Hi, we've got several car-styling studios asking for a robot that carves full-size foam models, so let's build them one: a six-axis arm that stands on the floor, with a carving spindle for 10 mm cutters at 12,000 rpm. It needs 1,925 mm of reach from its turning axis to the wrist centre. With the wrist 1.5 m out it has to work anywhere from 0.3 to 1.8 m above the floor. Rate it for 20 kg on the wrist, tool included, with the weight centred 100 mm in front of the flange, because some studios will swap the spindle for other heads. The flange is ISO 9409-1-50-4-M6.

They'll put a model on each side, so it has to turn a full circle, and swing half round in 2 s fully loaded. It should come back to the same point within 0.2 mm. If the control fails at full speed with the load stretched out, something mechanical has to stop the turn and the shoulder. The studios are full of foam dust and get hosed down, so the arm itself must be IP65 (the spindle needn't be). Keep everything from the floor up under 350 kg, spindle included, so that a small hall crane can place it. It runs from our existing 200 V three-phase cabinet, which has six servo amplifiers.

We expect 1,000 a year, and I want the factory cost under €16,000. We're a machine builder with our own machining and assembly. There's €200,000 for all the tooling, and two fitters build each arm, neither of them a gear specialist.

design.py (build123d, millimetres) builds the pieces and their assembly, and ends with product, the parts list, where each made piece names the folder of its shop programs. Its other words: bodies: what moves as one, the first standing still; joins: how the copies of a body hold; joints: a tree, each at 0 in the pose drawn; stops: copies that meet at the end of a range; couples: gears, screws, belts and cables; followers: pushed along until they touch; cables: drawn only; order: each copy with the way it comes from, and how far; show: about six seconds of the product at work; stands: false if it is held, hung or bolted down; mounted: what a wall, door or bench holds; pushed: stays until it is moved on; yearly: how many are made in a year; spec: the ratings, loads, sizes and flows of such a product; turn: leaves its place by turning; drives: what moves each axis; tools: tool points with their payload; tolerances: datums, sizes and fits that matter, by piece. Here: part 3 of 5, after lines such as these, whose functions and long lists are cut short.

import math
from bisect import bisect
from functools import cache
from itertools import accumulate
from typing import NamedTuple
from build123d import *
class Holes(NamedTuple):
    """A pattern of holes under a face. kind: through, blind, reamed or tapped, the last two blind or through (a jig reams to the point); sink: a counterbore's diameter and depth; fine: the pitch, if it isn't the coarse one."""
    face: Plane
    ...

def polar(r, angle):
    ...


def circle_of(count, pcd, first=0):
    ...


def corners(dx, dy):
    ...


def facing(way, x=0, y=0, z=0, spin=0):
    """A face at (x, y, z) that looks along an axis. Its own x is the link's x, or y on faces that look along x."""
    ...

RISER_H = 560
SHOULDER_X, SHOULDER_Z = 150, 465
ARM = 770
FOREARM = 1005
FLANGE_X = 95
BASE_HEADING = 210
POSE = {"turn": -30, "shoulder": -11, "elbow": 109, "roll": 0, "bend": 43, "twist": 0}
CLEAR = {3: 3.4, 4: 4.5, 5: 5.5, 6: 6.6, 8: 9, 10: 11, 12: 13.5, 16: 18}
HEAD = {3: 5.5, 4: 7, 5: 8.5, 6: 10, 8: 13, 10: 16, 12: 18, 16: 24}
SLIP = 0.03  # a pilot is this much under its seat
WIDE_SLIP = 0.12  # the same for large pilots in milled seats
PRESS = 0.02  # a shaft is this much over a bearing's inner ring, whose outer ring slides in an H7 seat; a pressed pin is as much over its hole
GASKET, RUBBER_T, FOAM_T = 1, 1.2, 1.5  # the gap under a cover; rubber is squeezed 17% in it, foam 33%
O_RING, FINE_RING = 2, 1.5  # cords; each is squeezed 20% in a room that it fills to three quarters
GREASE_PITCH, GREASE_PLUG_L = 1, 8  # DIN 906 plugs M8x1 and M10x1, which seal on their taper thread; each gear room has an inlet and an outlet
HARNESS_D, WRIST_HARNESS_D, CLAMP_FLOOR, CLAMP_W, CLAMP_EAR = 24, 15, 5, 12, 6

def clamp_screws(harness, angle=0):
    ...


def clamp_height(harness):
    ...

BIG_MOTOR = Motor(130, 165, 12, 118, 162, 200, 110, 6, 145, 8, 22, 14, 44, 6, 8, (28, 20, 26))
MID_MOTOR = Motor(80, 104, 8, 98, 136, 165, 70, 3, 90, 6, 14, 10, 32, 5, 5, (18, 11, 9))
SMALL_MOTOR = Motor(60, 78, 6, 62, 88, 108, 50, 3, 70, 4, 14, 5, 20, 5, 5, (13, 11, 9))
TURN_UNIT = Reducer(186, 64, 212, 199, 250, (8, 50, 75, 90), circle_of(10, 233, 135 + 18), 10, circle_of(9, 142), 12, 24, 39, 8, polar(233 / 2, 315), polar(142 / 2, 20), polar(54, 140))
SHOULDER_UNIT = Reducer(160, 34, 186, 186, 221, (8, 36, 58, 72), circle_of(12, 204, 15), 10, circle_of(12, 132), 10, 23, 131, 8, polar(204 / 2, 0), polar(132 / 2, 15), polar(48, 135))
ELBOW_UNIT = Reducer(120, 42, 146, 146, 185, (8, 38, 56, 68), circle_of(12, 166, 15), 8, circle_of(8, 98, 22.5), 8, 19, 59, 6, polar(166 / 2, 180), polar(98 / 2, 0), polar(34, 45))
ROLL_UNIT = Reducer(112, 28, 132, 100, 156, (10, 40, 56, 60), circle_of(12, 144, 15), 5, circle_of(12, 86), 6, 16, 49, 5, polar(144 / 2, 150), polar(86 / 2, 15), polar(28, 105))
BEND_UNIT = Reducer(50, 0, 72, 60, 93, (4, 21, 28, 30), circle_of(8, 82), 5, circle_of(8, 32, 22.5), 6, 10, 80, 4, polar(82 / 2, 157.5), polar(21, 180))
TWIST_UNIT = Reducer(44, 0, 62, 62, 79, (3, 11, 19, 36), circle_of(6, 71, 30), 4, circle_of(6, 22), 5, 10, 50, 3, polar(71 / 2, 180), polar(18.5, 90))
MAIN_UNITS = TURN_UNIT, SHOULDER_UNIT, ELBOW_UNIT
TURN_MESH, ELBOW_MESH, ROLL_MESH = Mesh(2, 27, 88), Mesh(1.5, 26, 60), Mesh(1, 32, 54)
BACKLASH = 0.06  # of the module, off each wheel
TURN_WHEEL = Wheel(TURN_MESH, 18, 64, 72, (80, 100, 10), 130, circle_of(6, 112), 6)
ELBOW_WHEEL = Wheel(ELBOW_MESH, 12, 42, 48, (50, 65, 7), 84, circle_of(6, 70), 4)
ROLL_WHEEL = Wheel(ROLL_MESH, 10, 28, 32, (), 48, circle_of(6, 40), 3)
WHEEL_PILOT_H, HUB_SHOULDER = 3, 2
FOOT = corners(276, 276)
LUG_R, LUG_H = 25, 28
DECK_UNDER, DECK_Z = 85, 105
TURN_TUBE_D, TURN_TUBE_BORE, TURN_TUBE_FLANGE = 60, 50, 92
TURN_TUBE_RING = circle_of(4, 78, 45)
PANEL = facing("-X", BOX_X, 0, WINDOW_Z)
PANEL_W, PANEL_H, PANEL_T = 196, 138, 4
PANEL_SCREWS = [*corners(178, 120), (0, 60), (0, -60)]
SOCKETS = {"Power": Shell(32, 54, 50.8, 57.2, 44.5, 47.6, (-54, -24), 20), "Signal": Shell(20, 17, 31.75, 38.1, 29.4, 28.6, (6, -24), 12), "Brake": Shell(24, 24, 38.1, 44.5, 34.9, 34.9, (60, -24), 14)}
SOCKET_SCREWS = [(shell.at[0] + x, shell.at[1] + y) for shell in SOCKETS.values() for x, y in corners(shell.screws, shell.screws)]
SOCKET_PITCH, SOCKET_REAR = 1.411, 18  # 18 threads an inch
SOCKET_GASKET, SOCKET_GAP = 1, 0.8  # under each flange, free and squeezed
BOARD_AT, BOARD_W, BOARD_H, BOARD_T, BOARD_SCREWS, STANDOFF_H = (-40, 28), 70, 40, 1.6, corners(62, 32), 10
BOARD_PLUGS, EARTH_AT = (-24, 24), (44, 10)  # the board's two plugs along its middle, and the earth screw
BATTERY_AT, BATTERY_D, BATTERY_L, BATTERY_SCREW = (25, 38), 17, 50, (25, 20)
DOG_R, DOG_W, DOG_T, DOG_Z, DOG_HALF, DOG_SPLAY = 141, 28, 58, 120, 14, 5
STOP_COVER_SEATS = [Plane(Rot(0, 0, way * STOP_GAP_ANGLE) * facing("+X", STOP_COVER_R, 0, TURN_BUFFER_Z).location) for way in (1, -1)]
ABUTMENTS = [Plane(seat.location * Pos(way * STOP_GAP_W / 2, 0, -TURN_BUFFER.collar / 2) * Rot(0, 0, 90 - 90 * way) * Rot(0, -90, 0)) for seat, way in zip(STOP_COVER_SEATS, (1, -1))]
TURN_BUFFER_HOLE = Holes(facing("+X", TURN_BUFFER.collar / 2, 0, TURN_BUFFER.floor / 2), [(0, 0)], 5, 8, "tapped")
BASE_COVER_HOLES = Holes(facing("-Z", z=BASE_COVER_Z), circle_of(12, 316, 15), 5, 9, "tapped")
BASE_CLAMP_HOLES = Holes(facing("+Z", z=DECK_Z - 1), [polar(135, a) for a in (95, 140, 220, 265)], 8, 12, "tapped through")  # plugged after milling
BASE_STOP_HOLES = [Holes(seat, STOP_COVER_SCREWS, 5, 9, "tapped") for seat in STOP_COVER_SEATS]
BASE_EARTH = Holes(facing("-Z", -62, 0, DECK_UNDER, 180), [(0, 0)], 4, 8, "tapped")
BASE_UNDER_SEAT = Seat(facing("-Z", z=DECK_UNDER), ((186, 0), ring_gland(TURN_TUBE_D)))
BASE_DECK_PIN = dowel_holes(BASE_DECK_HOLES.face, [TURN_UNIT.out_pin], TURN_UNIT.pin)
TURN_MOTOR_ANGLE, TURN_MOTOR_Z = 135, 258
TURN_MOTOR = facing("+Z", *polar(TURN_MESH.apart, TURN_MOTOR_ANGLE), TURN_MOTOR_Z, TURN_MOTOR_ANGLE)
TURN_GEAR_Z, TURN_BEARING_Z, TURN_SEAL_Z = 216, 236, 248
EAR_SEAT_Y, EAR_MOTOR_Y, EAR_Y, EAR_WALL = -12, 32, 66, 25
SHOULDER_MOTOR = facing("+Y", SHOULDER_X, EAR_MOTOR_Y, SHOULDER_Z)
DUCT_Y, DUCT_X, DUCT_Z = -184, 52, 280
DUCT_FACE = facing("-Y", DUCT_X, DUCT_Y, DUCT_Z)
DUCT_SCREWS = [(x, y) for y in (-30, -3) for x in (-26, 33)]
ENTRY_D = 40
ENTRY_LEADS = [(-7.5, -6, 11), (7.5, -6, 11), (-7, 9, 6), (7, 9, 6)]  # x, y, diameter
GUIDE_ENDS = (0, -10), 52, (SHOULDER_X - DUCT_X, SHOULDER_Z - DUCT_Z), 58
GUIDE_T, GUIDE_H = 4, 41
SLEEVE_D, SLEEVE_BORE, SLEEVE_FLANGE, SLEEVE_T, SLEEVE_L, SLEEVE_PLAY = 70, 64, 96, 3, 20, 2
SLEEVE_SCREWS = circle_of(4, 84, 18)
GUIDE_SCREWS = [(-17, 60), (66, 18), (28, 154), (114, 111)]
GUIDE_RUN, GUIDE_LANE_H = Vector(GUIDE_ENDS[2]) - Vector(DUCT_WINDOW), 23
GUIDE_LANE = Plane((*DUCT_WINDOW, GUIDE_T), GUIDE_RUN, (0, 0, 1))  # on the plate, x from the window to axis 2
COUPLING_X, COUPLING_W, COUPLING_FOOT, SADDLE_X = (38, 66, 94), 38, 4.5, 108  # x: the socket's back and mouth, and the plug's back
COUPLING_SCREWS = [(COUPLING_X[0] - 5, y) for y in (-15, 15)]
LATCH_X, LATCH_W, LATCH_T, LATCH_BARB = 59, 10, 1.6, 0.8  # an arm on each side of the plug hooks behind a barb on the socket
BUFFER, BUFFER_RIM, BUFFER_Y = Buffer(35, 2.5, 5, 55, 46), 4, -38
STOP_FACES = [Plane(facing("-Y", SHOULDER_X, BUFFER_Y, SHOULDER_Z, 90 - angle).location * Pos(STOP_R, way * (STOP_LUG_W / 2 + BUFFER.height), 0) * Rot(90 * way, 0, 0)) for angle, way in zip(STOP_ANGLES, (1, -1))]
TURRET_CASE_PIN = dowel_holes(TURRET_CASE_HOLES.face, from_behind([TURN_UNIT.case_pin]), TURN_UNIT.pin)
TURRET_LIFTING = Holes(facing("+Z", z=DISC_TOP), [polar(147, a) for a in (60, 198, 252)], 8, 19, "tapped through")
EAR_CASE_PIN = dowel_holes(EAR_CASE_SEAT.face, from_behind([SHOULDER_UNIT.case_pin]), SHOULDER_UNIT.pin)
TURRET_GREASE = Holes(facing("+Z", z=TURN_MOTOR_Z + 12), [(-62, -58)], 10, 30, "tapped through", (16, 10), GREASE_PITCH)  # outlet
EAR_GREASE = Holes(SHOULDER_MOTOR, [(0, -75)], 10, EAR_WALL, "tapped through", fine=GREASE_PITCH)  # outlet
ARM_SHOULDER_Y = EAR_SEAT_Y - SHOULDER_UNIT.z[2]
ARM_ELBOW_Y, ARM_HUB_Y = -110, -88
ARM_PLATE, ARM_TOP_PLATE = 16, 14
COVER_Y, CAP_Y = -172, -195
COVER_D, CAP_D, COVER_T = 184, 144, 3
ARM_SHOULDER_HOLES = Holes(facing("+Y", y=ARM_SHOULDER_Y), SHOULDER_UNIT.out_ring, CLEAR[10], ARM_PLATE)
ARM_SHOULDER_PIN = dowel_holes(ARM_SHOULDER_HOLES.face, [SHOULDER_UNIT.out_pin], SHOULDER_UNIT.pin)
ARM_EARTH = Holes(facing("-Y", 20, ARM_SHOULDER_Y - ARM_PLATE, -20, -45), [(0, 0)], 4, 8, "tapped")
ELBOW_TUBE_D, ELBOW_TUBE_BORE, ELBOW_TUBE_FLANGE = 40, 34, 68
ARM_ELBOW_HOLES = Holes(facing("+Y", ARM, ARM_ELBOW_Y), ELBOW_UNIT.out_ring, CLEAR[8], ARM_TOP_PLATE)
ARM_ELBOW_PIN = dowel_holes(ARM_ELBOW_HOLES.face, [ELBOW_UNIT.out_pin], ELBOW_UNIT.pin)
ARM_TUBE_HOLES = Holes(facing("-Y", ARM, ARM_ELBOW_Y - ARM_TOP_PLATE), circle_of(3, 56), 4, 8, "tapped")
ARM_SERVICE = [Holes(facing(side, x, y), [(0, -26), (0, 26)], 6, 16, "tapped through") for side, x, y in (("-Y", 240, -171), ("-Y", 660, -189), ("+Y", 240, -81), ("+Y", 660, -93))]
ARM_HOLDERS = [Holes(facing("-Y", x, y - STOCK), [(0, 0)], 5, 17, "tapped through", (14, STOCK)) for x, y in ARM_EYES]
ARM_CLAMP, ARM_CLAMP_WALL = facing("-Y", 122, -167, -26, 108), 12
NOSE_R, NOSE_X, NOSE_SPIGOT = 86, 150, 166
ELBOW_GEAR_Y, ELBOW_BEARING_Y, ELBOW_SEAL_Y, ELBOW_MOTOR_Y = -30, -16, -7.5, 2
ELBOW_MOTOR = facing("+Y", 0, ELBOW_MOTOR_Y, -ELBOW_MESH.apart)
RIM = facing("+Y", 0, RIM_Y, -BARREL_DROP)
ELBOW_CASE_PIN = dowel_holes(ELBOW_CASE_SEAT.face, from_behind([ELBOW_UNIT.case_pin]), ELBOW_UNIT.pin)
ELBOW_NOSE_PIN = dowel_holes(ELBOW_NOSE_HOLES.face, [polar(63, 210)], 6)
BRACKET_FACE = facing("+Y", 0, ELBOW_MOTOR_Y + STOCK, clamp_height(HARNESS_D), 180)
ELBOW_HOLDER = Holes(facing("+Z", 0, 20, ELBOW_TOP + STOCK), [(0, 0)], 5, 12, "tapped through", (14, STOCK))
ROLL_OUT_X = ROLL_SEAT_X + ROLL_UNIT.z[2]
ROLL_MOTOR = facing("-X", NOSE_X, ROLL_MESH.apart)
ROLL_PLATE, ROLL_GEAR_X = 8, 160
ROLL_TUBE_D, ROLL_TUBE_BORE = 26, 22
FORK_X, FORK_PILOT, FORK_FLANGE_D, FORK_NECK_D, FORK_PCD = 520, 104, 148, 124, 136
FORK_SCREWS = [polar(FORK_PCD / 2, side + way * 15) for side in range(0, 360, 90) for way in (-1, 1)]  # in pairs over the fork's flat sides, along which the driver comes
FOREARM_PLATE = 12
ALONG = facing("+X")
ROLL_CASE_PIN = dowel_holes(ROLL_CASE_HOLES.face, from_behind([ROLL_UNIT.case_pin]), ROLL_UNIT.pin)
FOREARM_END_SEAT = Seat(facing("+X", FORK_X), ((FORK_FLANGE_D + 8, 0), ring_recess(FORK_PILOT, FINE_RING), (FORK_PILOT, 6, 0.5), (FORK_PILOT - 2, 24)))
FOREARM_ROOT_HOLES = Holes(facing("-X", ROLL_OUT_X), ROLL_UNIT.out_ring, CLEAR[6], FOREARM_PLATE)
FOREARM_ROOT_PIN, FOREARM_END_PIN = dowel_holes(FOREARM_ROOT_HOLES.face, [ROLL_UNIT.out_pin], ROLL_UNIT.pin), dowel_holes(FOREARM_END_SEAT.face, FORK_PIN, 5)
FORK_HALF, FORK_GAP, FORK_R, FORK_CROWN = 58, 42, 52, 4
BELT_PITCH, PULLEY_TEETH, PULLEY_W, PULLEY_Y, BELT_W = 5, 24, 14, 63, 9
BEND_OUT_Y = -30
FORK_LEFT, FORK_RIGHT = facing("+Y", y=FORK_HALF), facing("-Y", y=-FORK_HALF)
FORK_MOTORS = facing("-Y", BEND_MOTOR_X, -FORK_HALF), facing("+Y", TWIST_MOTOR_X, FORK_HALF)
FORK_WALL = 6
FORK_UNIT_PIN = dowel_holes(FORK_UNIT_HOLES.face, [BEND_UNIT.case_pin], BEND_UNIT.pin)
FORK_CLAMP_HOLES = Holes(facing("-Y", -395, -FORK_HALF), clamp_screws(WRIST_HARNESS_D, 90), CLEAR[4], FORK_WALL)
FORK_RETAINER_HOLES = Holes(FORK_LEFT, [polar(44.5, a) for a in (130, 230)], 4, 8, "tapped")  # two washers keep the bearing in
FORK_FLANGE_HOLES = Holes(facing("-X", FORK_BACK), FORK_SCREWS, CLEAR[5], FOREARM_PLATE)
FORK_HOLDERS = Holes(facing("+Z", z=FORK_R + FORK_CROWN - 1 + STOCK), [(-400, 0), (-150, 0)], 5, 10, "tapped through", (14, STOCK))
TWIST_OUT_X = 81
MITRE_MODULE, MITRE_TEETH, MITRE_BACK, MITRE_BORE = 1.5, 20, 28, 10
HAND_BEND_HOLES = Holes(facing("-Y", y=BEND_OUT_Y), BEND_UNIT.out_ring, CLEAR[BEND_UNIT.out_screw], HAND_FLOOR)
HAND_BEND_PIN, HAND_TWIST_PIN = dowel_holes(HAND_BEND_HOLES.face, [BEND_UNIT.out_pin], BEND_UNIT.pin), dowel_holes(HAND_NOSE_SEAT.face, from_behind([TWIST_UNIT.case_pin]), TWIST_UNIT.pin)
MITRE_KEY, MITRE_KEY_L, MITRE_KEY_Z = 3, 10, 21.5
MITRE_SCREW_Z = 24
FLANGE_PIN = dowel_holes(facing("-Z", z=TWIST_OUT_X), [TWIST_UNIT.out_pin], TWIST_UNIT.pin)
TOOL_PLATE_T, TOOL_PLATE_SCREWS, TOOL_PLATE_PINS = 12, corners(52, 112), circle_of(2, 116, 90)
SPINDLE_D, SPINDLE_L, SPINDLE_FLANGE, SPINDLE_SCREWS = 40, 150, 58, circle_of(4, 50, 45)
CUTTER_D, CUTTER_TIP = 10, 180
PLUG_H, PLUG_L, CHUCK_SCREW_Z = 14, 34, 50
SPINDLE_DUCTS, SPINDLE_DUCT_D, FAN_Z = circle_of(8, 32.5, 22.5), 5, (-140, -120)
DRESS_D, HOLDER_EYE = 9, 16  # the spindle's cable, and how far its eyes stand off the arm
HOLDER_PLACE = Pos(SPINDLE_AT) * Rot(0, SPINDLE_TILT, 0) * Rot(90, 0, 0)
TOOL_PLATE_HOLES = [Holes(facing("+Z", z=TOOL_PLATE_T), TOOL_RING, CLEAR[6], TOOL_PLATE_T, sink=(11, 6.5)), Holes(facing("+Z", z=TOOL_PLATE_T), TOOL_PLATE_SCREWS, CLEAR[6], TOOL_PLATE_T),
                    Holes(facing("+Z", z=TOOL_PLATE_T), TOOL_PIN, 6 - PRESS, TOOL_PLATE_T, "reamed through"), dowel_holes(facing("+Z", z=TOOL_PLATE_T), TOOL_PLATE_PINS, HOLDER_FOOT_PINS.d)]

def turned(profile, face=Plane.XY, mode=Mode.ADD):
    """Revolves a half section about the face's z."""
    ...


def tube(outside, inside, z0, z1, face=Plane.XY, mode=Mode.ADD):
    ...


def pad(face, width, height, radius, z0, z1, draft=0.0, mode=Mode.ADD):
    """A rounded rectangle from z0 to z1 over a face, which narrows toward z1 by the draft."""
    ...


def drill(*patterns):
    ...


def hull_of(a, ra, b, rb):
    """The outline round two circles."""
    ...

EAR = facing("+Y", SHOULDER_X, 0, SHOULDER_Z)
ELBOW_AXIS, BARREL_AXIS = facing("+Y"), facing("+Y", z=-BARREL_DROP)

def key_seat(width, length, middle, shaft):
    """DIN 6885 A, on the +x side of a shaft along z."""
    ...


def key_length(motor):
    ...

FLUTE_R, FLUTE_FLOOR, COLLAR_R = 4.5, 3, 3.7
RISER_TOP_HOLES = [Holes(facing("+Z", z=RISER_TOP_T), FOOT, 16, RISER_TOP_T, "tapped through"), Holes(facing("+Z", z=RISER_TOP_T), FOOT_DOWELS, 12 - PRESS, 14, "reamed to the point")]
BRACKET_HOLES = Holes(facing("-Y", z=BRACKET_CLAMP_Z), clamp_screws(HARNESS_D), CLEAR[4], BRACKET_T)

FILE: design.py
# ---------------------------------------------------------------- cable tubes: z from the face that seats
def flanged_tube(d, inside, flange, length, thick=5):
    return [(inside / 2, -thick, -2), (flange / 2, -thick, -0.5), (flange / 2, 0), ((d - SLIP) / 2, 0), ((d - SLIP) / 2, length, -1), (inside / 2, length, -1)]


TURN_TUBE = flanged_tube(TURN_TUBE_D, TURN_TUBE_BORE, TURN_TUBE_FLANGE, TURN_MOTOR_Z + 1 - DECK_UNDER)
ELBOW_TUBE = flanged_tube(ELBOW_TUBE_D, ELBOW_TUBE_BORE, ELBOW_TUBE_FLANGE, ELBOW_MOTOR_Y - ARM_ELBOW_Y + ARM_TOP_PLATE)
GUIDE_SLEEVE = flanged_tube(SLEEVE_D, SLEEVE_BORE, SLEEVE_FLANGE, SLEEVE_L, SLEEVE_T)
ROLL_TUBE_L = ROLL_OUT_X + 10 - NOSE_X - ROLL_PLATE
ROLL_TUBE = [(ROLL_TUBE_BORE / 2, -ROLL_PLATE, -0.5), (ROLL_TUBE_D / 2 + 0.03, -ROLL_PLATE, -0.5), (ROLL_TUBE_D / 2 + 0.03, 0), (14.5, 0), (14.5, 1.5), (ROLL_TUBE_D / 2, 1.5), (ROLL_TUBE_D / 2, ROLL_TUBE_L, -0.8), (ROLL_TUBE_BORE / 2, ROLL_TUBE_L, -0.5)]
TURN_TUBE_HOLES = Holes(facing("-Z", z=-5), TURN_TUBE_RING, CLEAR[5], 5)
ELBOW_TUBE_HOLES = Holes(facing("-Z", z=-5), ARM_TUBE_HOLES.at, CLEAR[4], 5)
SLEEVE_HOLES = Holes(facing("-Z", z=-SLEEVE_T), SLEEVE_SCREWS, CLEAR[4], SLEEVE_T)


def make_turn_tube():
    with BuildPart() as guide:
        turned(TURN_TUBE)
        drill(TURN_TUBE_HOLES)
    return guide.part


def make_elbow_tube():
    with BuildPart() as guide:
        turned(ELBOW_TUBE)
        drill(ELBOW_TUBE_HOLES)
    return guide.part


def make_guide_sleeve():
    with BuildPart() as sleeve:
        turned(GUIDE_SLEEVE)
        drill(SLEEVE_HOLES)
    return sleeve.part


def make_roll_tube():
    with BuildPart() as guide:
        turned(ROLL_TUBE)
    return guide.part


# ---------------------------------------------------------------- spur gears
def flank(module, teeth):
    """Radius and half angle of a 20 degree involute tooth, from its root to its tip."""
    pitch, involute = module * teeth / 2, lambda a: math.tan(a) - a
    base, root, tip = pitch * math.cos(math.radians(20)), pitch - 1.25 * module, pitch + module
    half = lambda r: math.degrees((math.pi / 2 - BACKLASH) / teeth + involute(math.radians(20)) - involute(math.acos(min(base / r, 1))))
    start = max(base, root)
    return [(r, half(r)) for r in (root, start, start + 0.4 * (tip - start), tip)]


def cut_teeth(module, teeth, z0, z1):
    """Hobs the blank; a tooth stands on +x."""
    (root, a0), (start, a1), (middle, a2), (tip, a3) = flank(module, teeth)
    step = 360 / teeth
    with BuildSketch(Plane.XY.offset(z0 - 0.5)) as gap:
        with BuildLine():
            ThreePointArc(polar(start, a1), polar(middle, a2), polar(tip, a3))
            Polyline(polar(tip, a3), polar(tip + module, step / 2), polar(tip, step - a3))
            ThreePointArc(polar(tip, step - a3), polar(middle, step - a2), polar(start, step - a1))
            Polyline(*dict.fromkeys([polar(start, step - a1), polar(root, step - a0), polar(root, a0), polar(start, a1)]))
        make_face()
    space = extrude(gap.sketch, z1 - z0 + 1, dir=(0, 0, 1), mode=Mode.PRIVATE)
    with PolarLocations(0, teeth):
        add(space, mode=Mode.SUBTRACT)


def keyway_top(motor):
    return motor.shaft / 2 + 0.4 * motor.key + 0.3


def pinion_profile(mesh, motor, width):
    """In its motor's frame: against the shaft's shoulder, and half a millimetre past its end."""
    tip, top, end, inside = mesh.module * (mesh.pinion + 2) / 2, -motor.shoulder, -motor.reach - 0.5, motor.shaft / 2
    hub = [(tip, end + width, -0.3), (inside + 5, end + width), (inside + 5, top, -0.5)] if end + width < top else [(tip, top, -0.3)]
    return [(inside, end, -0.3), (tip, end, -0.3), *hub, (inside, top, -0.3)]


PINIONS = {"turn": (TURN_MESH, BIG_MOTOR, 22.5), "elbow": (ELBOW_MESH, MID_MOTOR, 14.5), "roll": (ROLL_MESH, SMALL_MOTOR, 15.5)}


def pinion(mesh, motor, width):
    with BuildPart() as gear:
        turned(pinion_profile(mesh, motor, width))
        cut_teeth(mesh.module, mesh.pinion, -motor.reach - 0.5, -motor.reach - 0.5 + width)
        pad(facing("+Z", keyway_top(motor) / 2), keyway_top(motor), motor.key, 0, -50, 0, mode=Mode.SUBTRACT)
    return gear.part


def wheel_profile(wheel):
    tip, inside, pilot = wheel.mesh.module * (wheel.mesh.gear + 2) / 2, wheel.bore / 2, (wheel.pilot - SLIP) / 2
    hub = [(inside, wheel.width, -0.3)]
    if wheel.bearing:
        seat, low, top = (wheel.bearing[0] + PRESS) / 2, wheel.width + HUB_SHOULDER, wheel.width + HUB_SHOULDER + wheel.bearing[2] - 0.5
        hub = [(seat + 2, wheel.width), (seat + 2, low), (seat, low), (seat, top, -0.5), (inside, top, -0.5)]
    return [(inside, -WHEEL_PILOT_H, -0.3), (pilot, -WHEEL_PILOT_H, -0.3), (pilot, 0), (tip, 0, -0.3), (tip, wheel.width, -0.3), *hub]


def wheel_holes(wheel):
    return Holes(facing("+Z", z=wheel.width), wheel.ring, CLEAR[wheel.screw], wheel.width, sink=(HEAD[wheel.screw] + 0.5 + 0.5 * (wheel.screw > 3), wheel.screw + 1))


def centre_gear(wheel):
    with BuildPart() as gear:
        turned(wheel_profile(wheel))
        drill(wheel_holes(wheel))
        cut_teeth(wheel.mesh.module, wheel.mesh.gear, 0, wheel.width)
    return gear.part


def make_turn_pinion():
    return pinion(*PINIONS["turn"])


def make_elbow_pinion():
    return pinion(*PINIONS["elbow"])


def make_roll_pinion():
    return pinion(*PINIONS["roll"])


def make_turn_gear():
    return centre_gear(TURN_WHEEL)


def make_elbow_gear():
    return centre_gear(ELBOW_WHEEL)


def make_roll_gear():
    return centre_gear(ROLL_WHEEL)


# ---------------------------------------------------------------- bought: servo motors, z from the flange toward the encoder
def motor_block(motor, z0, z1):
    """The square housing with its cut corners, fluted for the flange screws."""
    with BuildSketch(Plane.XY.offset(z0)) as outline:
        Rectangle(motor.side, motor.side)
        Circle(motor.across / 2, mode=Mode.INTERSECT)
    extrude(outline.sketch, z1 - z0)
    r = HEAD[motor.screw] / 2 + 1
    extrude([Pos(0, 0, max(z0, motor.flange)) * hull_of(polar(motor.pcd / 2, a), r, polar(motor.pcd, a), 4 * r) for a in range(45, 360, 90)], motor.length, dir=(0, 0, 1), mode=Mode.SUBTRACT)


def motor_plug(x, z, size, stand):
    """A round socket with its plug, on the +x side."""
    turned([(0, -3), (size * 0.6, -3), (size * 0.6, stand / 5), (size / 2, stand / 5), (size / 2, stand, -stand / 13), (0, stand)], facing("+X", x, 0, z))


def motor_stator(motor):
    journal, drum = motor.shaft / 2 + 1.55, 0.28 * motor.side + 0.5
    with BuildPart() as stator:
        motor_block(motor, 0, motor.stator)
        tube(motor.pilot - SLIP, 0, -motor.pilot_h, 0)
        for z in (0.3, 0.75):  # joints between the lamination pack and its end shields
            with BuildSketch(Plane.XY.offset(z * motor.stator)):
                Rectangle(motor.side + 2, motor.side + 2)
                Rectangle(motor.side - 2, motor.side - 2, mode=Mode.SUBTRACT)
            extrude(amount=1.5, mode=Mode.SUBTRACT)
        motor_plug(motor.side / 2, motor.stator - 0.15 * motor.side, motor.plugs[0], motor.plugs[2])
        turned([(0, -10), (journal, -10), (journal, motor.flange), (drum, motor.flange), (drum, motor.stator - 8), (journal, motor.stator - 8), (journal, motor.stator), (0, motor.stator)], mode=Mode.SUBTRACT)
        drill(Holes(facing("+Z", z=motor.flange), circle_of(4, motor.pcd, 45), CLEAR[motor.screw], motor.flange))
    return stator.part


def motor_brake(motor):
    middle = (motor.stator + motor.brake) / 2
    with BuildPart() as brake:
        motor_block(motor, motor.stator, motor.brake)
        tube(motor.shaft + 4, 0, motor.stator, motor.brake, mode=Mode.SUBTRACT)
        tube(0.7 * motor.side + 2, 0, middle - 2.3, middle + 2.3, mode=Mode.SUBTRACT)
    return brake.part


def motor_encoder(motor):
    r = 0.36 * motor.side
    with BuildPart() as cap:
        turned([(0, motor.brake), (r, motor.brake), (r - 1, motor.length, 0.06 * motor.side), (0, motor.length)])
        motor_plug(r, (motor.brake + motor.length) / 2 - 2, motor.plugs[1], motor.plugs[2])
        tube(1.4 * r, 0, motor.brake, motor.length - 6, mode=Mode.SUBTRACT)
    return cap.part


def motor_rotor(motor):
    end, journal, drum, middle = (motor.shaft - 0.02) / 2, motor.shaft / 2 + 1.5, 0.28 * motor.side, (motor.stator + motor.brake) / 2
    with BuildPart() as rotor:
        turned([(0, -motor.reach), (end, -motor.reach, -0.5), (end, -motor.shoulder), (journal, -motor.shoulder), (journal, motor.brake + 6), (0, motor.brake + 6)])
        tube(2 * drum, 0, motor.flange + 0.05, motor.stator - 8.05)
        tube(0.7 * motor.side, 0, middle - 2, middle + 2)  # brake disc
        tube(0.44 * motor.side, 0, motor.brake + 5, motor.brake + 7)  # code disc
        key_seat(motor.key, key_length(motor), key_middle(motor), motor.shaft)
        tube(motor.end_screw, 0, -motor.reach, -motor.reach + 2.5 * motor.end_screw, mode=Mode.SUBTRACT)
    return rotor.part


def key_middle(motor):
    return -(motor.reach + motor.shoulder) / 2


def parallel_key(width, length, middle, shaft):
    with BuildPart() as key:
        with BuildSketch(facing("+X", shaft / 2 - 0.6 * width, 0, middle)):
            SlotOverall(length, width, rotation=90)
        extrude(amount=width)
    return key.part


def motor_key(motor):
    return parallel_key(motor.key, key_length(motor), key_middle(motor), motor.shaft)


# ---------------------------------------------------------------- bought: reducers, their teeth not drawn
RUN = 0.05  # play in a bought unit's bearings


def unit_rooms(unit):
    """The case's rear wall, the output's rear end, and the input hub's radius."""
    wall = unit.z[3] - max(4, round(0.12 * unit.z[3]))
    return wall, wall - 1, 16 if unit is SHOULDER_UNIT or not unit.bore else unit.bore / 2 + 8


def unit_races(unit):
    _, end, _ = unit_rooms(unit)
    span = end - unit.z[0]
    return [(unit.z[0] + span * a, unit.z[0] + span * b) for a, b in ((0.25, 0.48), (0.52, 0.75))]


def slip_of(unit):
    return WIDE_SLIP if unit in MAIN_UNITS else SLIP


def o_ring_bores(unit):
    """Outside the carrier's screws against water, behind the case's flange, and inside the carrier's screws against grease."""
    return unit.out - 10, unit.back + 1, round(2 * math.hypot(*unit.out_ring[0])) - unit.out_screw - 12


def case_seat(unit):
    """The face of the case's flange that lies on its link."""
    return facing("-Z", z=unit.z[1]) if unit is BEND_UNIT else facing("+Z", z=unit.z[2])


def unit_case(unit):
    front, f0, f1, back = unit.z
    (wall, _, hub), slip = unit_rooms(unit), slip_of(unit)
    with BuildPart() as case:
        turned([(unit.out / 2 + RUN, front), ((unit.body - slip) / 2, front, -0.5), ((unit.body - slip) / 2, f0), (unit.flange / 2, f0, -0.5), (unit.flange / 2, f1, -0.5), ((unit.back - slip) / 2, f1),
                ((unit.back - slip) / 2, back, -0.5), (hub + RUN, back), (hub + RUN, wall), (unit.out / 2 + RUN, wall)])
        for z0, z1 in unit_races(unit):
            tube(unit.out + 8 + 2 * RUN, 0, z0 - RUN, z1 + RUN, mode=Mode.SUBTRACT)
        tube(2 * (hub + 2 + RUN), 0, back - 2.5 - RUN, back - 1 + RUN, mode=Mode.SUBTRACT)
        if unit in MAIN_UNITS:
            tube(unit.back + 5.4, unit.back - slip, f1 - 0.8 * O_RING, f1, mode=Mode.SUBTRACT)
        if unit.grease:
            with Locations(*[(x, y, (wall + back) / 2) for x, y in circle_of(3, unit.out - 40)]):  # open to the gear room, for grease
                Cylinder(5, back - wall, mode=Mode.SUBTRACT)
        with Locations((*unit.case_pin, case_seat(unit).origin.Z)):
            Cylinder(unit.pin / 2, 2 * unit.pin + 1, mode=Mode.SUBTRACT)
        drill(Holes(facing("+Z", z=f1), unit.case_ring, CLEAR[unit.case_screw], f1 - f0 - 1.9))
    return case.part


def unit_output(unit):
    _, end, hub = unit_rooms(unit)
    r = (unit.out - slip_of(unit)) / 2
    with BuildPart() as output:
        turned([(unit.bore / 2, 0), (r, 0, -0.5), (r, end), (hub + 1, end), (hub + 1, 0.55 * unit.z[3]), (unit.bore / 2, 0.55 * unit.z[3])])
        for z0, z1 in unit_races(unit):
            tube(unit.out + 8, unit.out - 4, z0, z1)
        for ring in o_ring_bores(unit)[::2] * (unit in MAIN_UNITS):
            tube(ring + 4.8, ring - 0.6, 0, 0.8 * O_RING, mode=Mode.SUBTRACT)
        with Locations(*unit.out_ring):
            Cylinder(unit.out_screw / 2, unit.out_depth, align=(Align.CENTER, Align.CENTER, Align.MIN), mode=Mode.SUBTRACT)
        with Locations(unit.out_pin):
            Cylinder(unit.pin / 2, 2 * unit.pin + 1, mode=Mode.SUBTRACT)
        if unit.grease:
            with Locations(unit.grease):
                Cylinder(3, 2 * end, mode=Mode.SUBTRACT)
    return output.part


def input_hub(unit, top):
    _, _, hub = unit_rooms(unit)
    tube(2 * hub, 0, 0.55 * unit.z[3] + 0.5, top)
    if unit is not SHOULDER_UNIT:  # that one's input gear comes out with its motor
        tube(2 * hub + 4, 0, unit.z[3] - 2.5, unit.z[3] - 1)


def input_sleeve(unit, wheel, top):
    with BuildPart() as sleeve:
        input_hub(unit, top)
        tube(wheel.sleeve, 0, max(unit.z[3] + 1, top - 2.2 * wheel.screw), top)
        tube(unit.bore, 0, 0, top, mode=Mode.SUBTRACT)
        tube(wheel.pilot, 0, top - WHEEL_PILOT_H - 1, top, mode=Mode.SUBTRACT)
        with Locations(*[(x, y, top) for x, y in wheel.ring]):
            Cylinder(wheel.screw / 2, 4.4 * wheel.screw, mode=Mode.SUBTRACT)
    return sleeve.part


def make_shoulder_input():
    top = EAR_MOTOR_Y - BIG_MOTOR.shoulder - ARM_SHOULDER_Y
    floor = top - BIG_MOTOR.reach + BIG_MOTOR.shoulder - 0.5
    with BuildPart() as gear:
        input_hub(SHOULDER_UNIT, top)
        tube(BIG_MOTOR.shaft, 0, floor, top, mode=Mode.SUBTRACT)
        tube(CLEAR[8], 0, 0, top, mode=Mode.SUBTRACT)
        pad(facing("+Z", keyway_top(BIG_MOTOR) / 2), keyway_top(BIG_MOTOR), BIG_MOTOR.key, 0, floor, top, mode=Mode.SUBTRACT)
    return gear.part


def make_bend_input():
    shoulder = PULLEY_Y + BEND_OUT_Y
    with BuildPart() as shaft:
        input_hub(BEND_UNIT, shoulder)
        tube(SMALL_MOTOR.shaft - 0.02, 0, shoulder, shoulder + 15)
        key_seat(SMALL_MOTOR.key, key_length(SMALL_MOTOR), shoulder + 7.5, SMALL_MOTOR.shaft)
    return shaft.part


def make_twist_input():
    with BuildPart() as shaft:
        input_hub(TWIST_UNIT, TWIST_UNIT.z[3])
        tube(16, 0, TWIST_UNIT.z[3], TWIST_OUT_X - MITRE_BACK)
        tube(MITRE_BORE - 0.02, 0, TWIST_UNIT.z[3], TWIST_OUT_X - 13)
        key_seat(MITRE_KEY, MITRE_KEY_L, TWIST_OUT_X - MITRE_KEY_Z, MITRE_BORE)
    return shaft.part


# ---------------------------------------------------------------- bought: wrist drive
PULLEY_R = (BELT_PITCH * PULLEY_TEETH / math.pi - 1.14) / 2  # HTD 5M


def make_pulley(flanged=True):
    """Only the motors' pulleys have flanges: a belt is hung on that one, and slid onto the plain one from the side."""
    with BuildPart() as pulley:
        tube(2 * PULLEY_R, SMALL_MOTOR.shaft, 0, PULLEY_W)
        with PolarLocations(PULLEY_R - 0.6, PULLEY_TEETH):
            Cylinder(1.6, 3 * PULLEY_W, mode=Mode.SUBTRACT)
        for z in (0, PULLEY_W - 1.5) * flanged:
            tube(42, 30, z, z + 1.5)
        pad(facing("+Z", keyway_top(SMALL_MOTOR) / 2), keyway_top(SMALL_MOTOR), SMALL_MOTOR.key, 0, 0, PULLEY_W, mode=Mode.SUBTRACT)
        tube(4, 0, 0, 25, facing("+Y", z=PULLEY_W / 2), Mode.SUBTRACT)
    return pulley.part


def belt(motor_x):
    with BuildPart() as loop:
        with BuildSketch(Plane.XY.offset((PULLEY_W - BELT_W) / 2)):
            with Locations((motor_x / 2, 0)):
                SlotCenterToCenter(-motor_x, 2 * PULLEY_R + 3.5)
                SlotCenterToCenter(-motor_x, 2 * PULLEY_R + 0.04, mode=Mode.SUBTRACT)
        extrude(amount=BELT_W)
    return loop.part


def make_mitre_gear():
    """Apex at the origin; the teeth are those of the spur gear on its back cone."""
    pitch, lean, toe = MITRE_MODULE * MITRE_TEETH / 2, math.sqrt(0.5), 0.67
    rows = flank(MITRE_MODULE, MITRE_TEETH / lean)
    root = rows[0][0] * lean
    side = [(rows[0][0] - 0.6, rows[0][1]), *rows[1:]]
    heel = [Vector(x * lean, y, 2 * pitch - x * lean) for x, y in (polar(r, a) for r, a in [(r, 0.15 - a) for r, a in side] + [(r, a - 0.15) for r, a in side[::-1]])]
    tooth = Solid.make_loft([Wire.make_polygon([p * size for p in heel]) for size in (0.99, toe + 0.01)], ruled=True)
    with BuildPart() as gear:
        turned([(MITRE_BORE / 2, 12.5), (7.6, 12.5), (toe * root, toe * (2 * pitch - root)), (root, 2 * pitch - root), (11, 2 * pitch - 11), (11, MITRE_BACK), (MITRE_BORE / 2, MITRE_BACK)])
        with PolarLocations(0, MITRE_TEETH):
            add(tooth)
        pad(facing("+Z", MITRE_BORE / 2), 0.8 * MITRE_KEY + 0.4, MITRE_KEY, 0, 0, MITRE_BACK, mode=Mode.SUBTRACT)
        tube(4, 0, 0, 15, facing("+X", z=MITRE_SCREW_Z), Mode.SUBTRACT)
    return gear.part


# ---------------------------------------------------------------- bought: standard and catalogue parts
def round_part(profile):
    with BuildPart() as part:
        turned(profile)
    return part.part


def washer(inside, outside, thickness):
    return round_part([(inside / 2, 0), (outside / 2, 0), (outside / 2, thickness), (inside / 2, thickness)])


def bearing_ring(size, outer):
    inside, outside, width = size
    split = inside / 2 + 0.16 * (outside - inside) + RUN * outer
    race = [(split, width), (split, 0.7 * width), (split + 0.08 * width, width / 2), (split, 0.3 * width), (split, 0)]
    r = (outside if outer else inside) / 2
    return round_part([(r, 0, -0.3), (r, width, -0.3), *race])


def lip_seal(inside, outside, width):
    r0, r1 = inside / 2, outside / 2 + 0.1  # its rubber jacket is oversize; the lip is drawn as the shaft spreads it
    return round_part([(r0 + 1, 0), (r1, 0), (r1, width), (r1 - 1.5, width), (r1 - 1.5, 1.5), (r0 + 2.2, 1.5), (r0 + 2.2, width - 1), (r0 + 0.8, width - 1), (r0, width - 2.2)])


def o_ring(inside, cord=O_RING):
    with BuildPart() as ring:
        Torus((inside + cord) / 2, cord / 2)
    return ring.part


def hex_socket(across, top, depth):
    with BuildSketch(Plane.XY.offset(top)) as socket:
        RegularPolygon(across / 2, 6, major_radius=False)
    extrude(socket.sketch, -depth, mode=Mode.SUBTRACT)


@cache
def screw(standard, d, length):
    key, tip = {3: 2.5, 4: 3, 5: 4, 6: 5, 8: 6, 10: 8, 12: 10, 16: 14}[d], [(0, -length), (d / 2, -length, -min(0.12 * d, 0.6)), (d / 2, 0)]
    head, socket = {"ISO4762": ([(HEAD[d] / 2, 0), (HEAD[d] / 2, d, -0.08 * d), (0, d)], (key, d, 0.55 * d)),
                    "ISO7380": ([(0.95 * d, 0), (0.95 * d, 0.1 * d), (0.72 * d, 0.38 * d), (0.39 * d, 0.55 * d), (0, 0.55 * d)], (0.62 * d, 0.55 * d, 0.33 * d)),
                    "ISO4026": ([(0, 0)], (d / 2, 0, 0.58 * d)),
                    "DIN906": ([(0, 0)], (d / 2, 0, 4))}[standard]
    with BuildPart() as part:
        turned(tip + head)
        hex_socket(*socket)
    return part.part


def dowel(d, length):
    return round_part([(0, 0), (d / 2, 0, -0.1 * d), (d / 2, length, -0.1 * d), (0, length)])


def make_diamond_dowel():
    with BuildPart() as pin:
        add(dowel(12, 30))
        with BuildSketch(Plane.XY.offset(RISER_TOP_HOLES[1].depth + 1)) as relief:  # it bears only across the line to the round pin
            Circle(7)
            Polygon((9, 0), (0, 5.2), (-9, 0), (0, -5.2), align=None, mode=Mode.SUBTRACT)
        extrude(relief.sketch, 16, mode=Mode.SUBTRACT)
    return pin.part


def make_eyebolt():
    with BuildPart() as eyebolt:  # DIN 580 M10
        turned([(0, -17), (5, -17, -0.6), (5, 0), (12.5, 0), (12.5, 3), (9, 8), (0, 8)])
        with Locations(facing("+Y", z=22.5)):
            Torus(17.5, 5)
    return eyebolt.part


def make_socket(shell):
    with BuildPart() as socket:
        pad(Plane.XY, shell.flange, shell.flange, 4, SOCKET_GAP, 3)
        tube(shell.rear, 0, -SOCKET_REAR, SOCKET_GAP)
        tube(shell.thread, 0, 3, 20)
        tube(shell.thread - 6, 0, 8, 20, mode=Mode.SUBTRACT)
        pad(facing("+Z", 0, shell.thread / 2 - 3), 2, 2, 0, 8, 18)  # polarising key
        drill(Holes(facing("+Z", z=3), corners(shell.screws, shell.screws), CLEAR[3], 3))
    return socket.part


def make_socket_gasket(shell):
    with BuildPart() as gasket:
        pad(Plane.XY, shell.flange, shell.flange, 4, 0, SOCKET_GASKET)
        drill(Holes(facing("+Z", z=SOCKET_GASKET), [(0, 0)], shell.rear + 0.2, SOCKET_GASKET), Holes(facing("+Z", z=SOCKET_GASKET), corners(shell.screws, shell.screws), CLEAR[3], SOCKET_GASKET))
    return gasket.part


def make_plug(shell):
    r, boot = shell.thread / 2, shell.cable / 2 + 2.5
    return round_part([(r, 7), (r + 3.5, 7, -1), (r + 3.5, 30, -1), (r - 1, 30), (r - 1, 54, -1), (r + 1, 54), (r + 1, 66, -1.5), (boot + 3, 68), (boot, 80), (0, 80), (0, 20), (r, 20)])


def make_air_inlet():
    with BuildPart() as union:
        turned([(3, -14), (7, -14), (7, 0), (10, 0), (10, 5, -0.8), (7, 5), (7, 16, -1), (3, 16)])
    return union.part


def make_grease_inlet():
    return round_part([(1, -14), (7, -14), (7, 0), (10, 0), (10, 5, -0.8), (4, 5), (2.5, 10), (3.25, 13), (2, 16), (1, 16)])


def make_grease_union():
    return round_part([(2, -8), (4, -8), (4, 0), (6.5, 0), (6.5, 14, -1), (3, 14), (3, 2), (2, 2)])


def make_inlet_nut():
    with BuildPart() as nut:
        with BuildSketch():
            RegularPolygon(9.5, 6, major_radius=False)
            Circle(7, mode=Mode.SUBTRACT)
        extrude(amount=4)
    return nut.part


def make_battery_clip():
    reach = BATTERY_AT[1] - BATTERY_SCREW[1]
    with BuildPart() as clip:
        pad(facing("+Z", 0, 0.25 * reach), 12, 1.1 * reach, 2, 0, 2)
        tube(BATTERY_D + 2.4, 0, -6, 6, facing("+X", 0, reach, BATTERY_D / 2 + 1.2))
        tube(BATTERY_D, 0, -7, 7, facing("+X", 0, reach, BATTERY_D / 2 + 1.2), Mode.SUBTRACT)
        tube(CLEAR[4], 0, -1, 3, mode=Mode.SUBTRACT)
    return clip.part


def make_cable_entry():
    """It is slit to each hole, and goes round the finished leads; the slits, which close in the wall, aren't drawn"""
    with BuildPart() as entry:
        r = ENTRY_D / 2 + 0.2
        ribs = [corner for z in (-10, -5) for corner in ((r, z - 2), (r + 1.4, z), (r, z + 1))]
        turned([(0, -17), (r - 1, -17), (r + 1.2, -14), (r, -14), *ribs, (r, 0), (r + 4, 0), (r + 3, 5, 2), (0, 5)])  # two sealing ribs, and a barb behind the wall
        for x, y, d in ENTRY_LEADS:  # as the cables stretch them
            tube(d, 0, -18, 6, facing("+Z", x, y), Mode.SUBTRACT)
    return entry.part


def make_v_ring():
    """V-70A, stretched on the sleeve with its back on the guide plate: 11 wide when free, 9 when fitted."""
    r, gap = SLEEVE_D / 2, COVER_Y - COVER_T - DUCT_Y
    return round_part([(r - 0.9, 0), (r + 4, 0), (r + 5, -5.2), (r + 1.6, -5.6), (r + 6.5, 0.8 - gap), (r + 6, -gap - 0.2), (r - 0.9, -6.8)])


def make_standoff():
    r = (4.2 + PRESS) / 2  # its head and groove sink into the plate as it is clinched
    return round_part([(0, 0), (r, 0), (r, STANDOFF_H), (1.5, STANDOFF_H), (1.5, STANDOFF_H - 6.5), (0, STANDOFF_H - 6.5)])


def make_harness_socket():
    back, mouth, _ = COUPLING_X
    with BuildPart() as socket:
        pad(facing("+X", z=COUPLING_W / 2), COUPLING_W, COUPLING_W, 8, back, mouth)
        pad(facing("+Z", back), 20, COUPLING_W, 2, 0, COUPLING_FOOT)
        on_coupling_sides((0, -1), (0, LATCH_BARB), (1, LATCH_BARB), (5, -1))
        coupling_nose(0.2, Mode.SUBTRACT)
        drill(Holes(facing("+Z", z=COUPLING_FOOT), COUPLING_SCREWS, CLEAR[4], COUPLING_FOOT))
    return socket.part


def coupling_nose(play=0.0, mode=Mode.ADD):
    """The plug's insert, with a key on one side."""
    mouth = facing("+X", COUPLING_X[1], 0, GUIDE_LANE_H)
    pad(mouth, 30 + play, 23 + play, 4, -14, 0, mode=mode)
    pad(Plane(mouth.location * Pos(6, -12)), 3 + play, 4 + play, 0, -14, 0, mode=mode)


def on_coupling_sides(*outline):
    """outline: along the lane from the latch's face, and out from the housing's side."""
    with BuildSketch(Plane.XY.offset(GUIDE_LANE_H)) as sides:
        Polygon(*[(LATCH_X + x, COUPLING_W / 2 + y) for x, y in outline], align=None)
        mirror(about=Plane.XZ)
    extrude(sides.sketch, LATCH_W / 2, both=True)


def make_harness_plug():
    back, under = COUPLING_X[2] - LATCH_X, LATCH_BARB + 0.4
    with BuildPart() as plug:
        pad(facing("+X", z=GUIDE_LANE_H), COUPLING_W, 2 * (COUPLING_W - GUIDE_LANE_H), 8, *COUPLING_X[1:])
        coupling_nose()
        on_coupling_sides((back, -1), (back - 8, -1), (back - 8, under), (-0.1, under), (-0.1, 0.1), (-1.5, 0.1), (-4, under), (-4, under + LATCH_T), (back, under + LATCH_T))
    return plug.part


def harness_clamp(harness, hole, height=0):
    """A padded clamp that opens to take the harness; its ears have plain or tapped holes."""
    height, ears = height or clamp_height(harness), clamp_screws(harness)
    with BuildPart() as clamp:
        pad(Plane.XY, 2 * ears[0][0] + 10, CLAMP_W, 2, 0, CLAMP_EAR)
        pad(Plane.XY, harness + 4, CLAMP_W, 0, 0, height)
        tube(harness + 4, 0, -CLAMP_W / 2, CLAMP_W / 2, facing("+Y", z=height))
        tube(harness, 0, -CLAMP_W, CLAMP_W, facing("+Y", z=height), Mode.SUBTRACT)
        drill(Holes(facing("+Z", z=CLAMP_EAR), ears, hole, CLAMP_EAR))
    return clamp.part


def make_cable_holder():
    with BuildPart() as holder:
        turned([(0, -7), (2.5, -7), (2.5, 0), (6, 0), (6, 3), (3, 5), (3, HOLDER_EYE - 6), (0, HOLDER_EYE - 6)])
        tube(DRESS_D + 7, DRESS_D + 1, -4, 4, facing("+X", z=HOLDER_EYE))
    return holder.part


def make_spindle():
    with BuildPart() as spindle:
        turned([(0, -SPINDLE_L), ((SPINDLE_D - SLIP) / 2, -SPINDLE_L, -2), ((SPINDLE_D - SLIP) / 2, 0), (SPINDLE_FLANGE / 2, 0), (SPINDLE_FLANGE / 2, 6, -0.5), (19.5, 6), (19.5, 14, -1), (8 + RUN, 14), (8 + RUN, -20), (12.5, -20),
                (12.5, -110), (4 + RUN, -110), (4 + RUN, FAN_Z[1] + 4), (19, FAN_Z[1] + 4), (19, FAN_Z[0] - 2), (0, FAN_Z[0] - 2)])
        drill(Holes(facing("+Z", z=6), SPINDLE_SCREWS, CLEAR[4], 4), Holes(facing("-Z", z=-SPINDLE_L), circle_of(6, 18), 7, SPINDLE_L + FAN_Z[0] - 2))
        for x, y in SPINDLE_DUCTS:  # each opens sideways behind the chuck
            tube(SPINDLE_DUCT_D, 0, FAN_Z[1], 12, facing("+Z", x, y), Mode.SUBTRACT)
            pad(facing("+Z", 1.2 * x, 1.2 * y, 0, math.degrees(math.atan2(y, x))), 6, SPINDLE_DUCT_D - 1, 0, 7, 12, mode=Mode.SUBTRACT)
    return spindle.part


def make_spindle_rotor():
    with BuildPart() as rotor:
        turned([(0, FAN_Z[1] - 2), (14, FAN_Z[1] - 2), (14, FAN_Z[1]), (4, FAN_Z[1]), (4, -110 + RUN), (12, -110 + RUN), (12, -20 - RUN), (8, -20 - RUN), (8, 15), (17, 15), (21, 24, 4), (21, 56, 4), (12, 74), (CUTTER_D / 2, 74), (CUTTER_D / 2, 40), (0, 40)])
        with Locations((0, 0, sum(FAN_Z) / 2 - 0.5)), PolarLocations(13, 10):
            Box(10, 1, FAN_Z[1] - FAN_Z[0] - 1)
        tube(6, 0, 0, 25, facing("+X", z=CHUCK_SCREW_Z), Mode.SUBTRACT)
    return rotor.part


def make_spindle_plug():
    with BuildPart() as plug:
        turned([(0, -9), (8, -9), (8, 0), (11, 0), (11, 4), (9, 4), (9, PLUG_H + 9, 4), (0, PLUG_H + 9)])
        turned([(0, 0), (8, 0), (8, 20), (5.5, PLUG_L), (0, PLUG_L)], facing("-X", z=PLUG_H))
    return plug.part


def make_earth_lug():
    with BuildPart() as lug:
        tube(8, 4.3, 0, 1)
        pad(facing("+Z", 7), 8, 4, 0, 0, 1)
        pad(facing("+Z", 12), 8, 4, 0, 0, 4)
    return lug.part


def make_cutter():
    with BuildPart() as cutter:
        turned([(0, 40), ((CUTTER_D - 0.02) / 2, 40, -0.5), ((CUTTER_D - 0.02) / 2, CUTTER_TIP, CUTTER_D / 2 - 0.2), (0, CUTTER_TIP)])
        pad(facing("+X", 4, 0, CHUCK_SCREW_Z), 12, 7, 0, 0, 2, mode=Mode.SUBTRACT)  # Weldon flat
        for z in range(90, CUTTER_TIP - 8, 6):  # rasp teeth
            turned([(CUTTER_D / 2 - 1.2, z), (CUTTER_D / 2 + 0.1, z), (CUTTER_D / 2 + 0.1, z + 4)], mode=Mode.SUBTRACT)
    return cutter.part


# ---------------------------------------------------------------- the links in the pose
BASE = Pos(0, 0, RISER_H) * Rot(0, 0, BASE_HEADING)
TURRET = BASE * Rot(0, 0, POSE["turn"])
LOWER = TURRET * Pos(SHOULDER_X, 0, SHOULDER_Z) * Rot(0, POSE["shoulder"] - 90, 0)
ELBOW = LOWER * Pos(ARM, 0, 0) * Rot(0, POSE["elbow"], 0)
ROLL = ELBOW * Rot(POSE["roll"], 0, 0)
FORK = ROLL * Pos(FOREARM, 0, 0)
HAND = FORK * Rot(0, POSE["bend"], 0)
FLANGE = HAND * Rot(POSE["twist"], 0, 0)
FLIP = Rot(0, 180, 0)


def on(link, face, lift=0, spin=0):
    return link * face.location * Pos(0, 0, lift) * Rot(0, 0, spin)


def each(place, points, lift=0):
    return [place * Pos(x, y, lift) for x, y in points]


def behind(place, points, lift=0):
    return [spot * FLIP for spot in each(place, points, lift)]


def in_holes(link, *patterns, lift=0):
    """On the mouths of the holes, or on the floors of their counterbores."""
    return [spot for holes in patterns for spot in each(on(link, holes.face), holes.at, lift - (holes.sink[1] if holes.sink else 0))]


# each reducer's case and output
TURN_CASE, TURN_OUT = (link * Pos(0, 0, DECK_Z) for link in (TURRET, BASE))
SHOULDER_CASE, SHOULDER_OUT = on(TURRET, EAR, ARM_SHOULDER_Y), on(LOWER, ARM_SHOULDER_HOLES.face)
ELBOW_CASE, ELBOW_OUT = on(ELBOW, ELBOW_AXIS, ARM_ELBOW_Y), on(LOWER, ARM_ELBOW_HOLES.face)
ROLL_CASE, ROLL_OUT = (on(link, FOREARM_ROOT_HOLES.face) for link in (ELBOW, ROLL))
BEND_CASE, BEND_OUT = (on(link, HAND_BEND_HOLES.face) for link in (FORK, HAND))
TWIST_CASE, TWIST_OUT = (on(link, facing("-X", TWIST_OUT_X)) for link in (HAND, FLANGE))

# motors, and the wheels turned so that their teeth mesh
MOTOR_1, MOTOR_2 = on(TURRET, TURN_MOTOR), on(TURRET, SHOULDER_MOTOR, spin=90)
MOTOR_3, MOTOR_4 = on(ELBOW, ELBOW_MOTOR, spin=180), on(ELBOW, ROLL_MOTOR, spin=-90)
PLATE_5, PLATE_6 = (on(FORK, face) for face in FORK_MOTORS)
MOTOR_5, MOTOR_6 = PLATE_5 * FLIP, PLATE_6 * FLIP
ROTOR_3, ROTOR_4 = MOTOR_3 * Rot(0, 0, 90 + 180 / ELBOW_MESH.pinion), MOTOR_4 * Rot(0, 0, 90 + 180 / ROLL_MESH.pinion)
SLEEVE_TOP = {"turn": TURN_GEAR_Z - DECK_Z, "elbow": ELBOW_GEAR_Y - ARM_ELBOW_Y, "roll": ROLL_OUT_X - ROLL_GEAR_X - ROLL_WHEEL.width}
TURN_INPUT, ELBOW_INPUT = TURN_CASE * Rot(0, 0, TURN_MOTOR_ANGLE), ELBOW_CASE * Rot(0, 0, 90)

TURN_GEAR, ELBOW_GEAR, ROLL_GEAR = (place * Pos(0, 0, SLEEVE_TOP[axis]) for axis, place in (("turn", TURN_INPUT), ("elbow", ELBOW_INPUT), ("roll", ROLL_CASE)))
SHOULDER_INPUT = SHOULDER_CASE * Rot(0, 0, 90)
CROSS = on(HAND, facing("+Y"))
TWIST_MITRE = on(HAND, ALONG, spin=180 / MITRE_TEETH)
PULLEYS = [PLATE_5 * Pos(0, 0, PULLEY_Y - FORK_HALF) * Rot(0, 0, 180), BEND_CASE * Pos(0, 0, PULLEY_Y + BEND_OUT_Y), PLATE_6 * Pos(0, 0, PULLEY_Y - FORK_HALF) * Rot(0, 0, 180), CROSS * Pos(0, 0, PULLEY_Y)]
PULLEY_KEYS = [place * Rot(180, 0, 0) * Pos(0, 0, SMALL_MOTOR.shoulder) for place in PULLEYS]

PANEL_AT, GUIDE, CUP = on(BASE, PANEL, GASKET), on(TURRET, DUCT_FACE, GASKET), on(ELBOW, RIM)
BOARD = PANEL_AT * Pos(*BOARD_AT, PANEL_T - STANDOFF_H) * FLIP
SIDES = [on(FORK, face) for face in (FORK_RIGHT, FORK_LEFT)]
TOOL_PLATE, HOLDER_AT = on(FLANGE, ALONG, FLANGE_X), FLANGE * HOLDER_PLACE
SPINDLE = on(HOLDER_AT, ALONG)
SLEEVE, BRACKET = GUIDE * Pos(*GUIDE_ENDS[2], 0), on(ELBOW, BRACKET_FACE)
COUPLING = on(GUIDE, GUIDE_LANE)
SADDLE = COUPLING * Pos(SADDLE_X, 0, 0) * Rot(0, 0, 90)
ARM_CLAMP_SEATS = [on(LOWER, ARM_CLAMP, -ARM_CLAMP_WALL) * FLIP, on(BRACKET, BRACKET_HOLES.face)]
WRIST_CLAMP = on(FORK, FORK_CLAMP_HOLES.face, -FORK_WALL, 90) * FLIP
SOCKET_SEATS = {name: PANEL_AT * Pos(*shell.at, PANEL_T) for name, shell in SOCKETS.items()}
DOG, BUFFERS, TURN_BUFFERS = BASE * Pos(0, 0, DOG_Z), [on(TURRET, face) for face in STOP_FACES], [on(BASE, face) for face in ABUTMENTS]
STOP_SEATS = [on(BASE, seat) for seat in STOP_COVER_SEATS]
STOP_COVERS = [STOP_SEATS[0], STOP_SEATS[1] * Pos(0, 0, COVER_T) * FLIP]
DRESS_HOLDERS = in_holes(LOWER, *ARM_HOLDERS) + in_holes(ELBOW, ELBOW_HOLDER) + in_holes(FORK, FORK_HOLDERS)


def case_screws(unit, case):
    return behind(case, unit.case_ring, unit.z[1])


def flange_screws(motor, place):
    return each(place, circle_of(4, motor.pcd, 45), motor.flange)


def wheel_screws(wheel, place):
    return each(place, wheel.ring, wheel.width - wheel_holes(wheel).sink[1])


def end_washer(motor, rotor, thickness):
    return rotor * Pos(0, 0, -motor.reach - 0.5 - thickness)


EARTH_LUGS = [PANEL_AT * Pos(*EARTH_AT, 0) * FLIP, on(BASE, BASE_EARTH.face), on(LOWER, ARM_EARTH.face)]
SHOULDER_WASHERS, ELBOW_WASHERS = behind(SHOULDER_OUT, SHOULDER_UNIT.out_ring, -ARM_PLATE), behind(ELBOW_OUT, ELBOW_UNIT.out_ring, -ARM_TOP_PLATE)
ROLL_WASHERS, FORK_WASHERS = behind(ROLL_OUT, ROLL_UNIT.out_ring, -FOREARM_PLATE), behind(on(FORK, FORK_FLANGE_HOLES.face), FORK_SCREWS, -FOREARM_PLATE)
RETAINERS = each(on(FORK, FORK_LEFT), FORK_RETAINER_HOLES.at)
RUBBER_SUNK, FOAM_SUNK = (Pos(0, 0, (GASKET - thickness) / 2) for thickness in (RUBBER_T, FOAM_T))
# name: bore, cord, place
O_RINGS = {
    **{f"{axis} {side} O-ring": (inside, O_RING, place) for axis, unit, case, output in (("Turn", TURN_UNIT, TURN_CASE, TURN_OUT), ("Shoulder", SHOULDER_UNIT, SHOULDER_CASE, SHOULDER_OUT), ("Elbow", ELBOW_UNIT, ELBOW_CASE, ELBOW_OUT))
       for side, inside, place in zip(("carrier", "case", "inner"), o_ring_bores(unit), (output * Pos(0, 0, 0.4 * O_RING), case * Pos(0, 0, unit.z[2] - 0.4 * O_RING), output * Pos(0, 0, 0.4 * O_RING)))},
    **{f"{name} O-ring": (pilot, cord, place * Pos(0, 0, -0.4 * cord)) for name, pilot, cord, place in (
        ("Turn motor", BIG_MOTOR.pilot, O_RING, MOTOR_1), ("Shoulder motor", BIG_MOTOR.pilot, O_RING, MOTOR_2), ("Elbow motor", MID_MOTOR.pilot, FINE_RING, MOTOR_3),
        ("Roll motor", SMALL_MOTOR.pilot, FINE_RING, MOTOR_4), ("Fork", FORK_PILOT, FINE_RING, on(ROLL, FOREARM_END_SEAT.face)))},
    "Turn tube O-ring": (TURN_TUBE_D, O_RING, on(BASE, BASE_UNDER_SEAT.face, -0.65 * O_RING)),
    "Elbow tube O-ring": (ELBOW_TUBE_D, O_RING, on(LOWER, ARM_TUBE_HOLES.face, -0.65 * O_RING)),
}

# Each joint from the base to the tool has a pilot or a second dowel, and a dowel that clocks it. A reducer's first dowel is its case's, the second its output's.
# name: body, piece, link and holes of each
DOWELS = {
    "Turn dowel": [("turret", "Turret", TURRET, TURRET_CASE_PIN), ("base", "Base", BASE, BASE_DECK_PIN)],
    "Shoulder dowel": [("turret", "Turret", TURRET, EAR_CASE_PIN), ("lower arm", "Lower arm", LOWER, ARM_SHOULDER_PIN)],
    "Elbow dowel": [("elbow", "Elbow housing", ELBOW, ELBOW_CASE_PIN), ("lower arm", "Lower arm", LOWER, ARM_ELBOW_PIN)],
    "Nose dowel": [("elbow", "Elbow housing", ELBOW, ELBOW_NOSE_PIN)],
    "Roll dowel": [("elbow", "Roll housing", ELBOW, ROLL_CASE_PIN), ("forearm", "Forearm", ROLL, FOREARM_ROOT_PIN)],
    "Fork dowel": [("forearm", "Forearm", ROLL, FOREARM_END_PIN)],
    "Bend dowel": [("forearm", "Wrist fork", FORK, FORK_UNIT_PIN), ("hand", "Hand", HAND, HAND_BEND_PIN)],
    "Twist dowel": [("hand", "Hand", HAND, HAND_TWIST_PIN), ("flange", "Tool flange", on(FLANGE, ALONG), FLANGE_PIN)],
    "Holder dowel": [("flange", "Tool plate", TOOL_PLATE, TOOL_PLATE_HOLES[3]._replace(at=[spot])) for spot in TOOL_PLATE_PINS],
}

# Screws in the joints are of class 12.9. All go in with a sealing thread locker, which also shuts the holes that are tapped through; it isn't drawn
# name: standard, thread, length, body, places
SCREWS = {
    "Foot bolt": ("ISO4762", 16, 55, "base", each(BASE, FOOT, LUG_H + 3)),
    "Panel screw": ("ISO4762", 5, 12, "base", each(PANEL_AT, PANEL_SCREWS, PANEL_T)),
    "Socket screw": ("ISO4762", 3, 6, "base", each(PANEL_AT, SOCKET_SCREWS, PANEL_T + 3)),
    "Board screw": ("ISO4762", 3, 6, "base", each(BOARD, BOARD_SCREWS, BOARD_T)),
    "Battery screw": ("ISO4762", 4, 6, "base", behind(PANEL_AT, [BATTERY_SCREW], -2)),
    "Turn carrier screw": ("ISO4762", 12, 40, "base", behind(TURN_OUT, TURN_UNIT.out_ring, DECK_UNDER - DECK_Z)),
    "Turn tube screw": ("ISO4762", 5, 12, "base", behind(BASE, TURN_TUBE_RING, DECK_UNDER - 5)),
    "Base cover screw": ("ISO4762", 5, 12, "base", each(on(BASE, BASE_COVER_HOLES.face), BASE_COVER_HOLES.at, GASKET + COVER_T)),
    "Stop cover screw": ("ISO7380", 5, 10, "base", in_holes(BASE, *BASE_STOP_HOLES, lift=COVER_T)),
    "Turn buffer screw": ("ISO7380", 5, 10, "base", [on(place, TURN_BUFFER_HOLE.face, COVER_T) for place in TURN_BUFFERS]),
    "Buffer screw": ("ISO7380", 8, 16, "turret", [place * Pos(0, 0, BUFFER.floor) for place in BUFFERS]),
    "Deck plug": ("ISO4026", 8, 10, "base", each(on(BASE, BASE_CLAMP_HOLES.face), BASE_CLAMP_HOLES.at)),
    "Turret plug": ("ISO4026", 8, 10, "turret", each(on(TURRET, TURRET_LIFTING.face), TURRET_LIFTING.at, -4.5)),
    "Arm plug": ("ISO4026", 6, 6, "lower arm", [spot for holes in ARM_SERVICE for spot in each(on(LOWER, holes.face), holes.at, -2)]),
    "Turn case screw": ("ISO4762", 10, 40, "turret", case_screws(TURN_UNIT, TURN_CASE)),
    "Turn gear screw": ("ISO4762", 6, 20, "turn gear", wheel_screws(TURN_WHEEL, TURN_GEAR)),
    "Turn pinion screw": ("ISO4762", 8, 20, "turn rotor", [end_washer(BIG_MOTOR, MOTOR_1, 3) * FLIP]),
    "Turn motor screw": ("ISO4762", 8, 25, "turret", flange_screws(BIG_MOTOR, MOTOR_1)),
    "Turret grease plug": ("DIN906", 10, GREASE_PLUG_L, "turret", in_holes(TURRET, TURRET_GREASE, EAR_GREASE)),
    "Shoulder case screw": ("ISO4762", 10, 40, "turret", case_screws(SHOULDER_UNIT, SHOULDER_CASE)),
    "Shoulder motor screw": ("ISO4762", 8, 25, "turret", flange_screws(BIG_MOTOR, MOTOR_2)),
    "Shoulder input screw": ("ISO4762", 8, 35, "shoulder rotor", behind(SHOULDER_INPUT, [(0, 0)], 0.55 * SHOULDER_UNIT.z[3] + 0.5)),
    "Guide plate screw": ("ISO4762", 5, 12, "turret", each(GUIDE, DUCT_SCREWS, GUIDE_T)),
    "Sleeve screw": ("ISO4762", 4, 8, "turret", each(SLEEVE, SLEEVE_SCREWS, GUIDE_T + GASKET + SLEEVE_T)),
    "Saddle screw": ("ISO4762", 4, 10, "turret", each(SADDLE, clamp_screws(HARNESS_D), CLAMP_EAR)),
    "Coupling screw": ("ISO4762", 4, 8, "turret", each(COUPLING, COUPLING_SCREWS, COUPLING_FOOT)),
    "Guide cover screw": ("ISO4762", 4, 8, "turret", each(GUIDE, GUIDE_SCREWS, GUIDE_T + GASKET + FLUTE_FLOOR)),
    "Shoulder carrier screw": ("ISO4762", 10, 35, "lower arm", [place * Pos(0, 0, 2) for place in SHOULDER_WASHERS]),
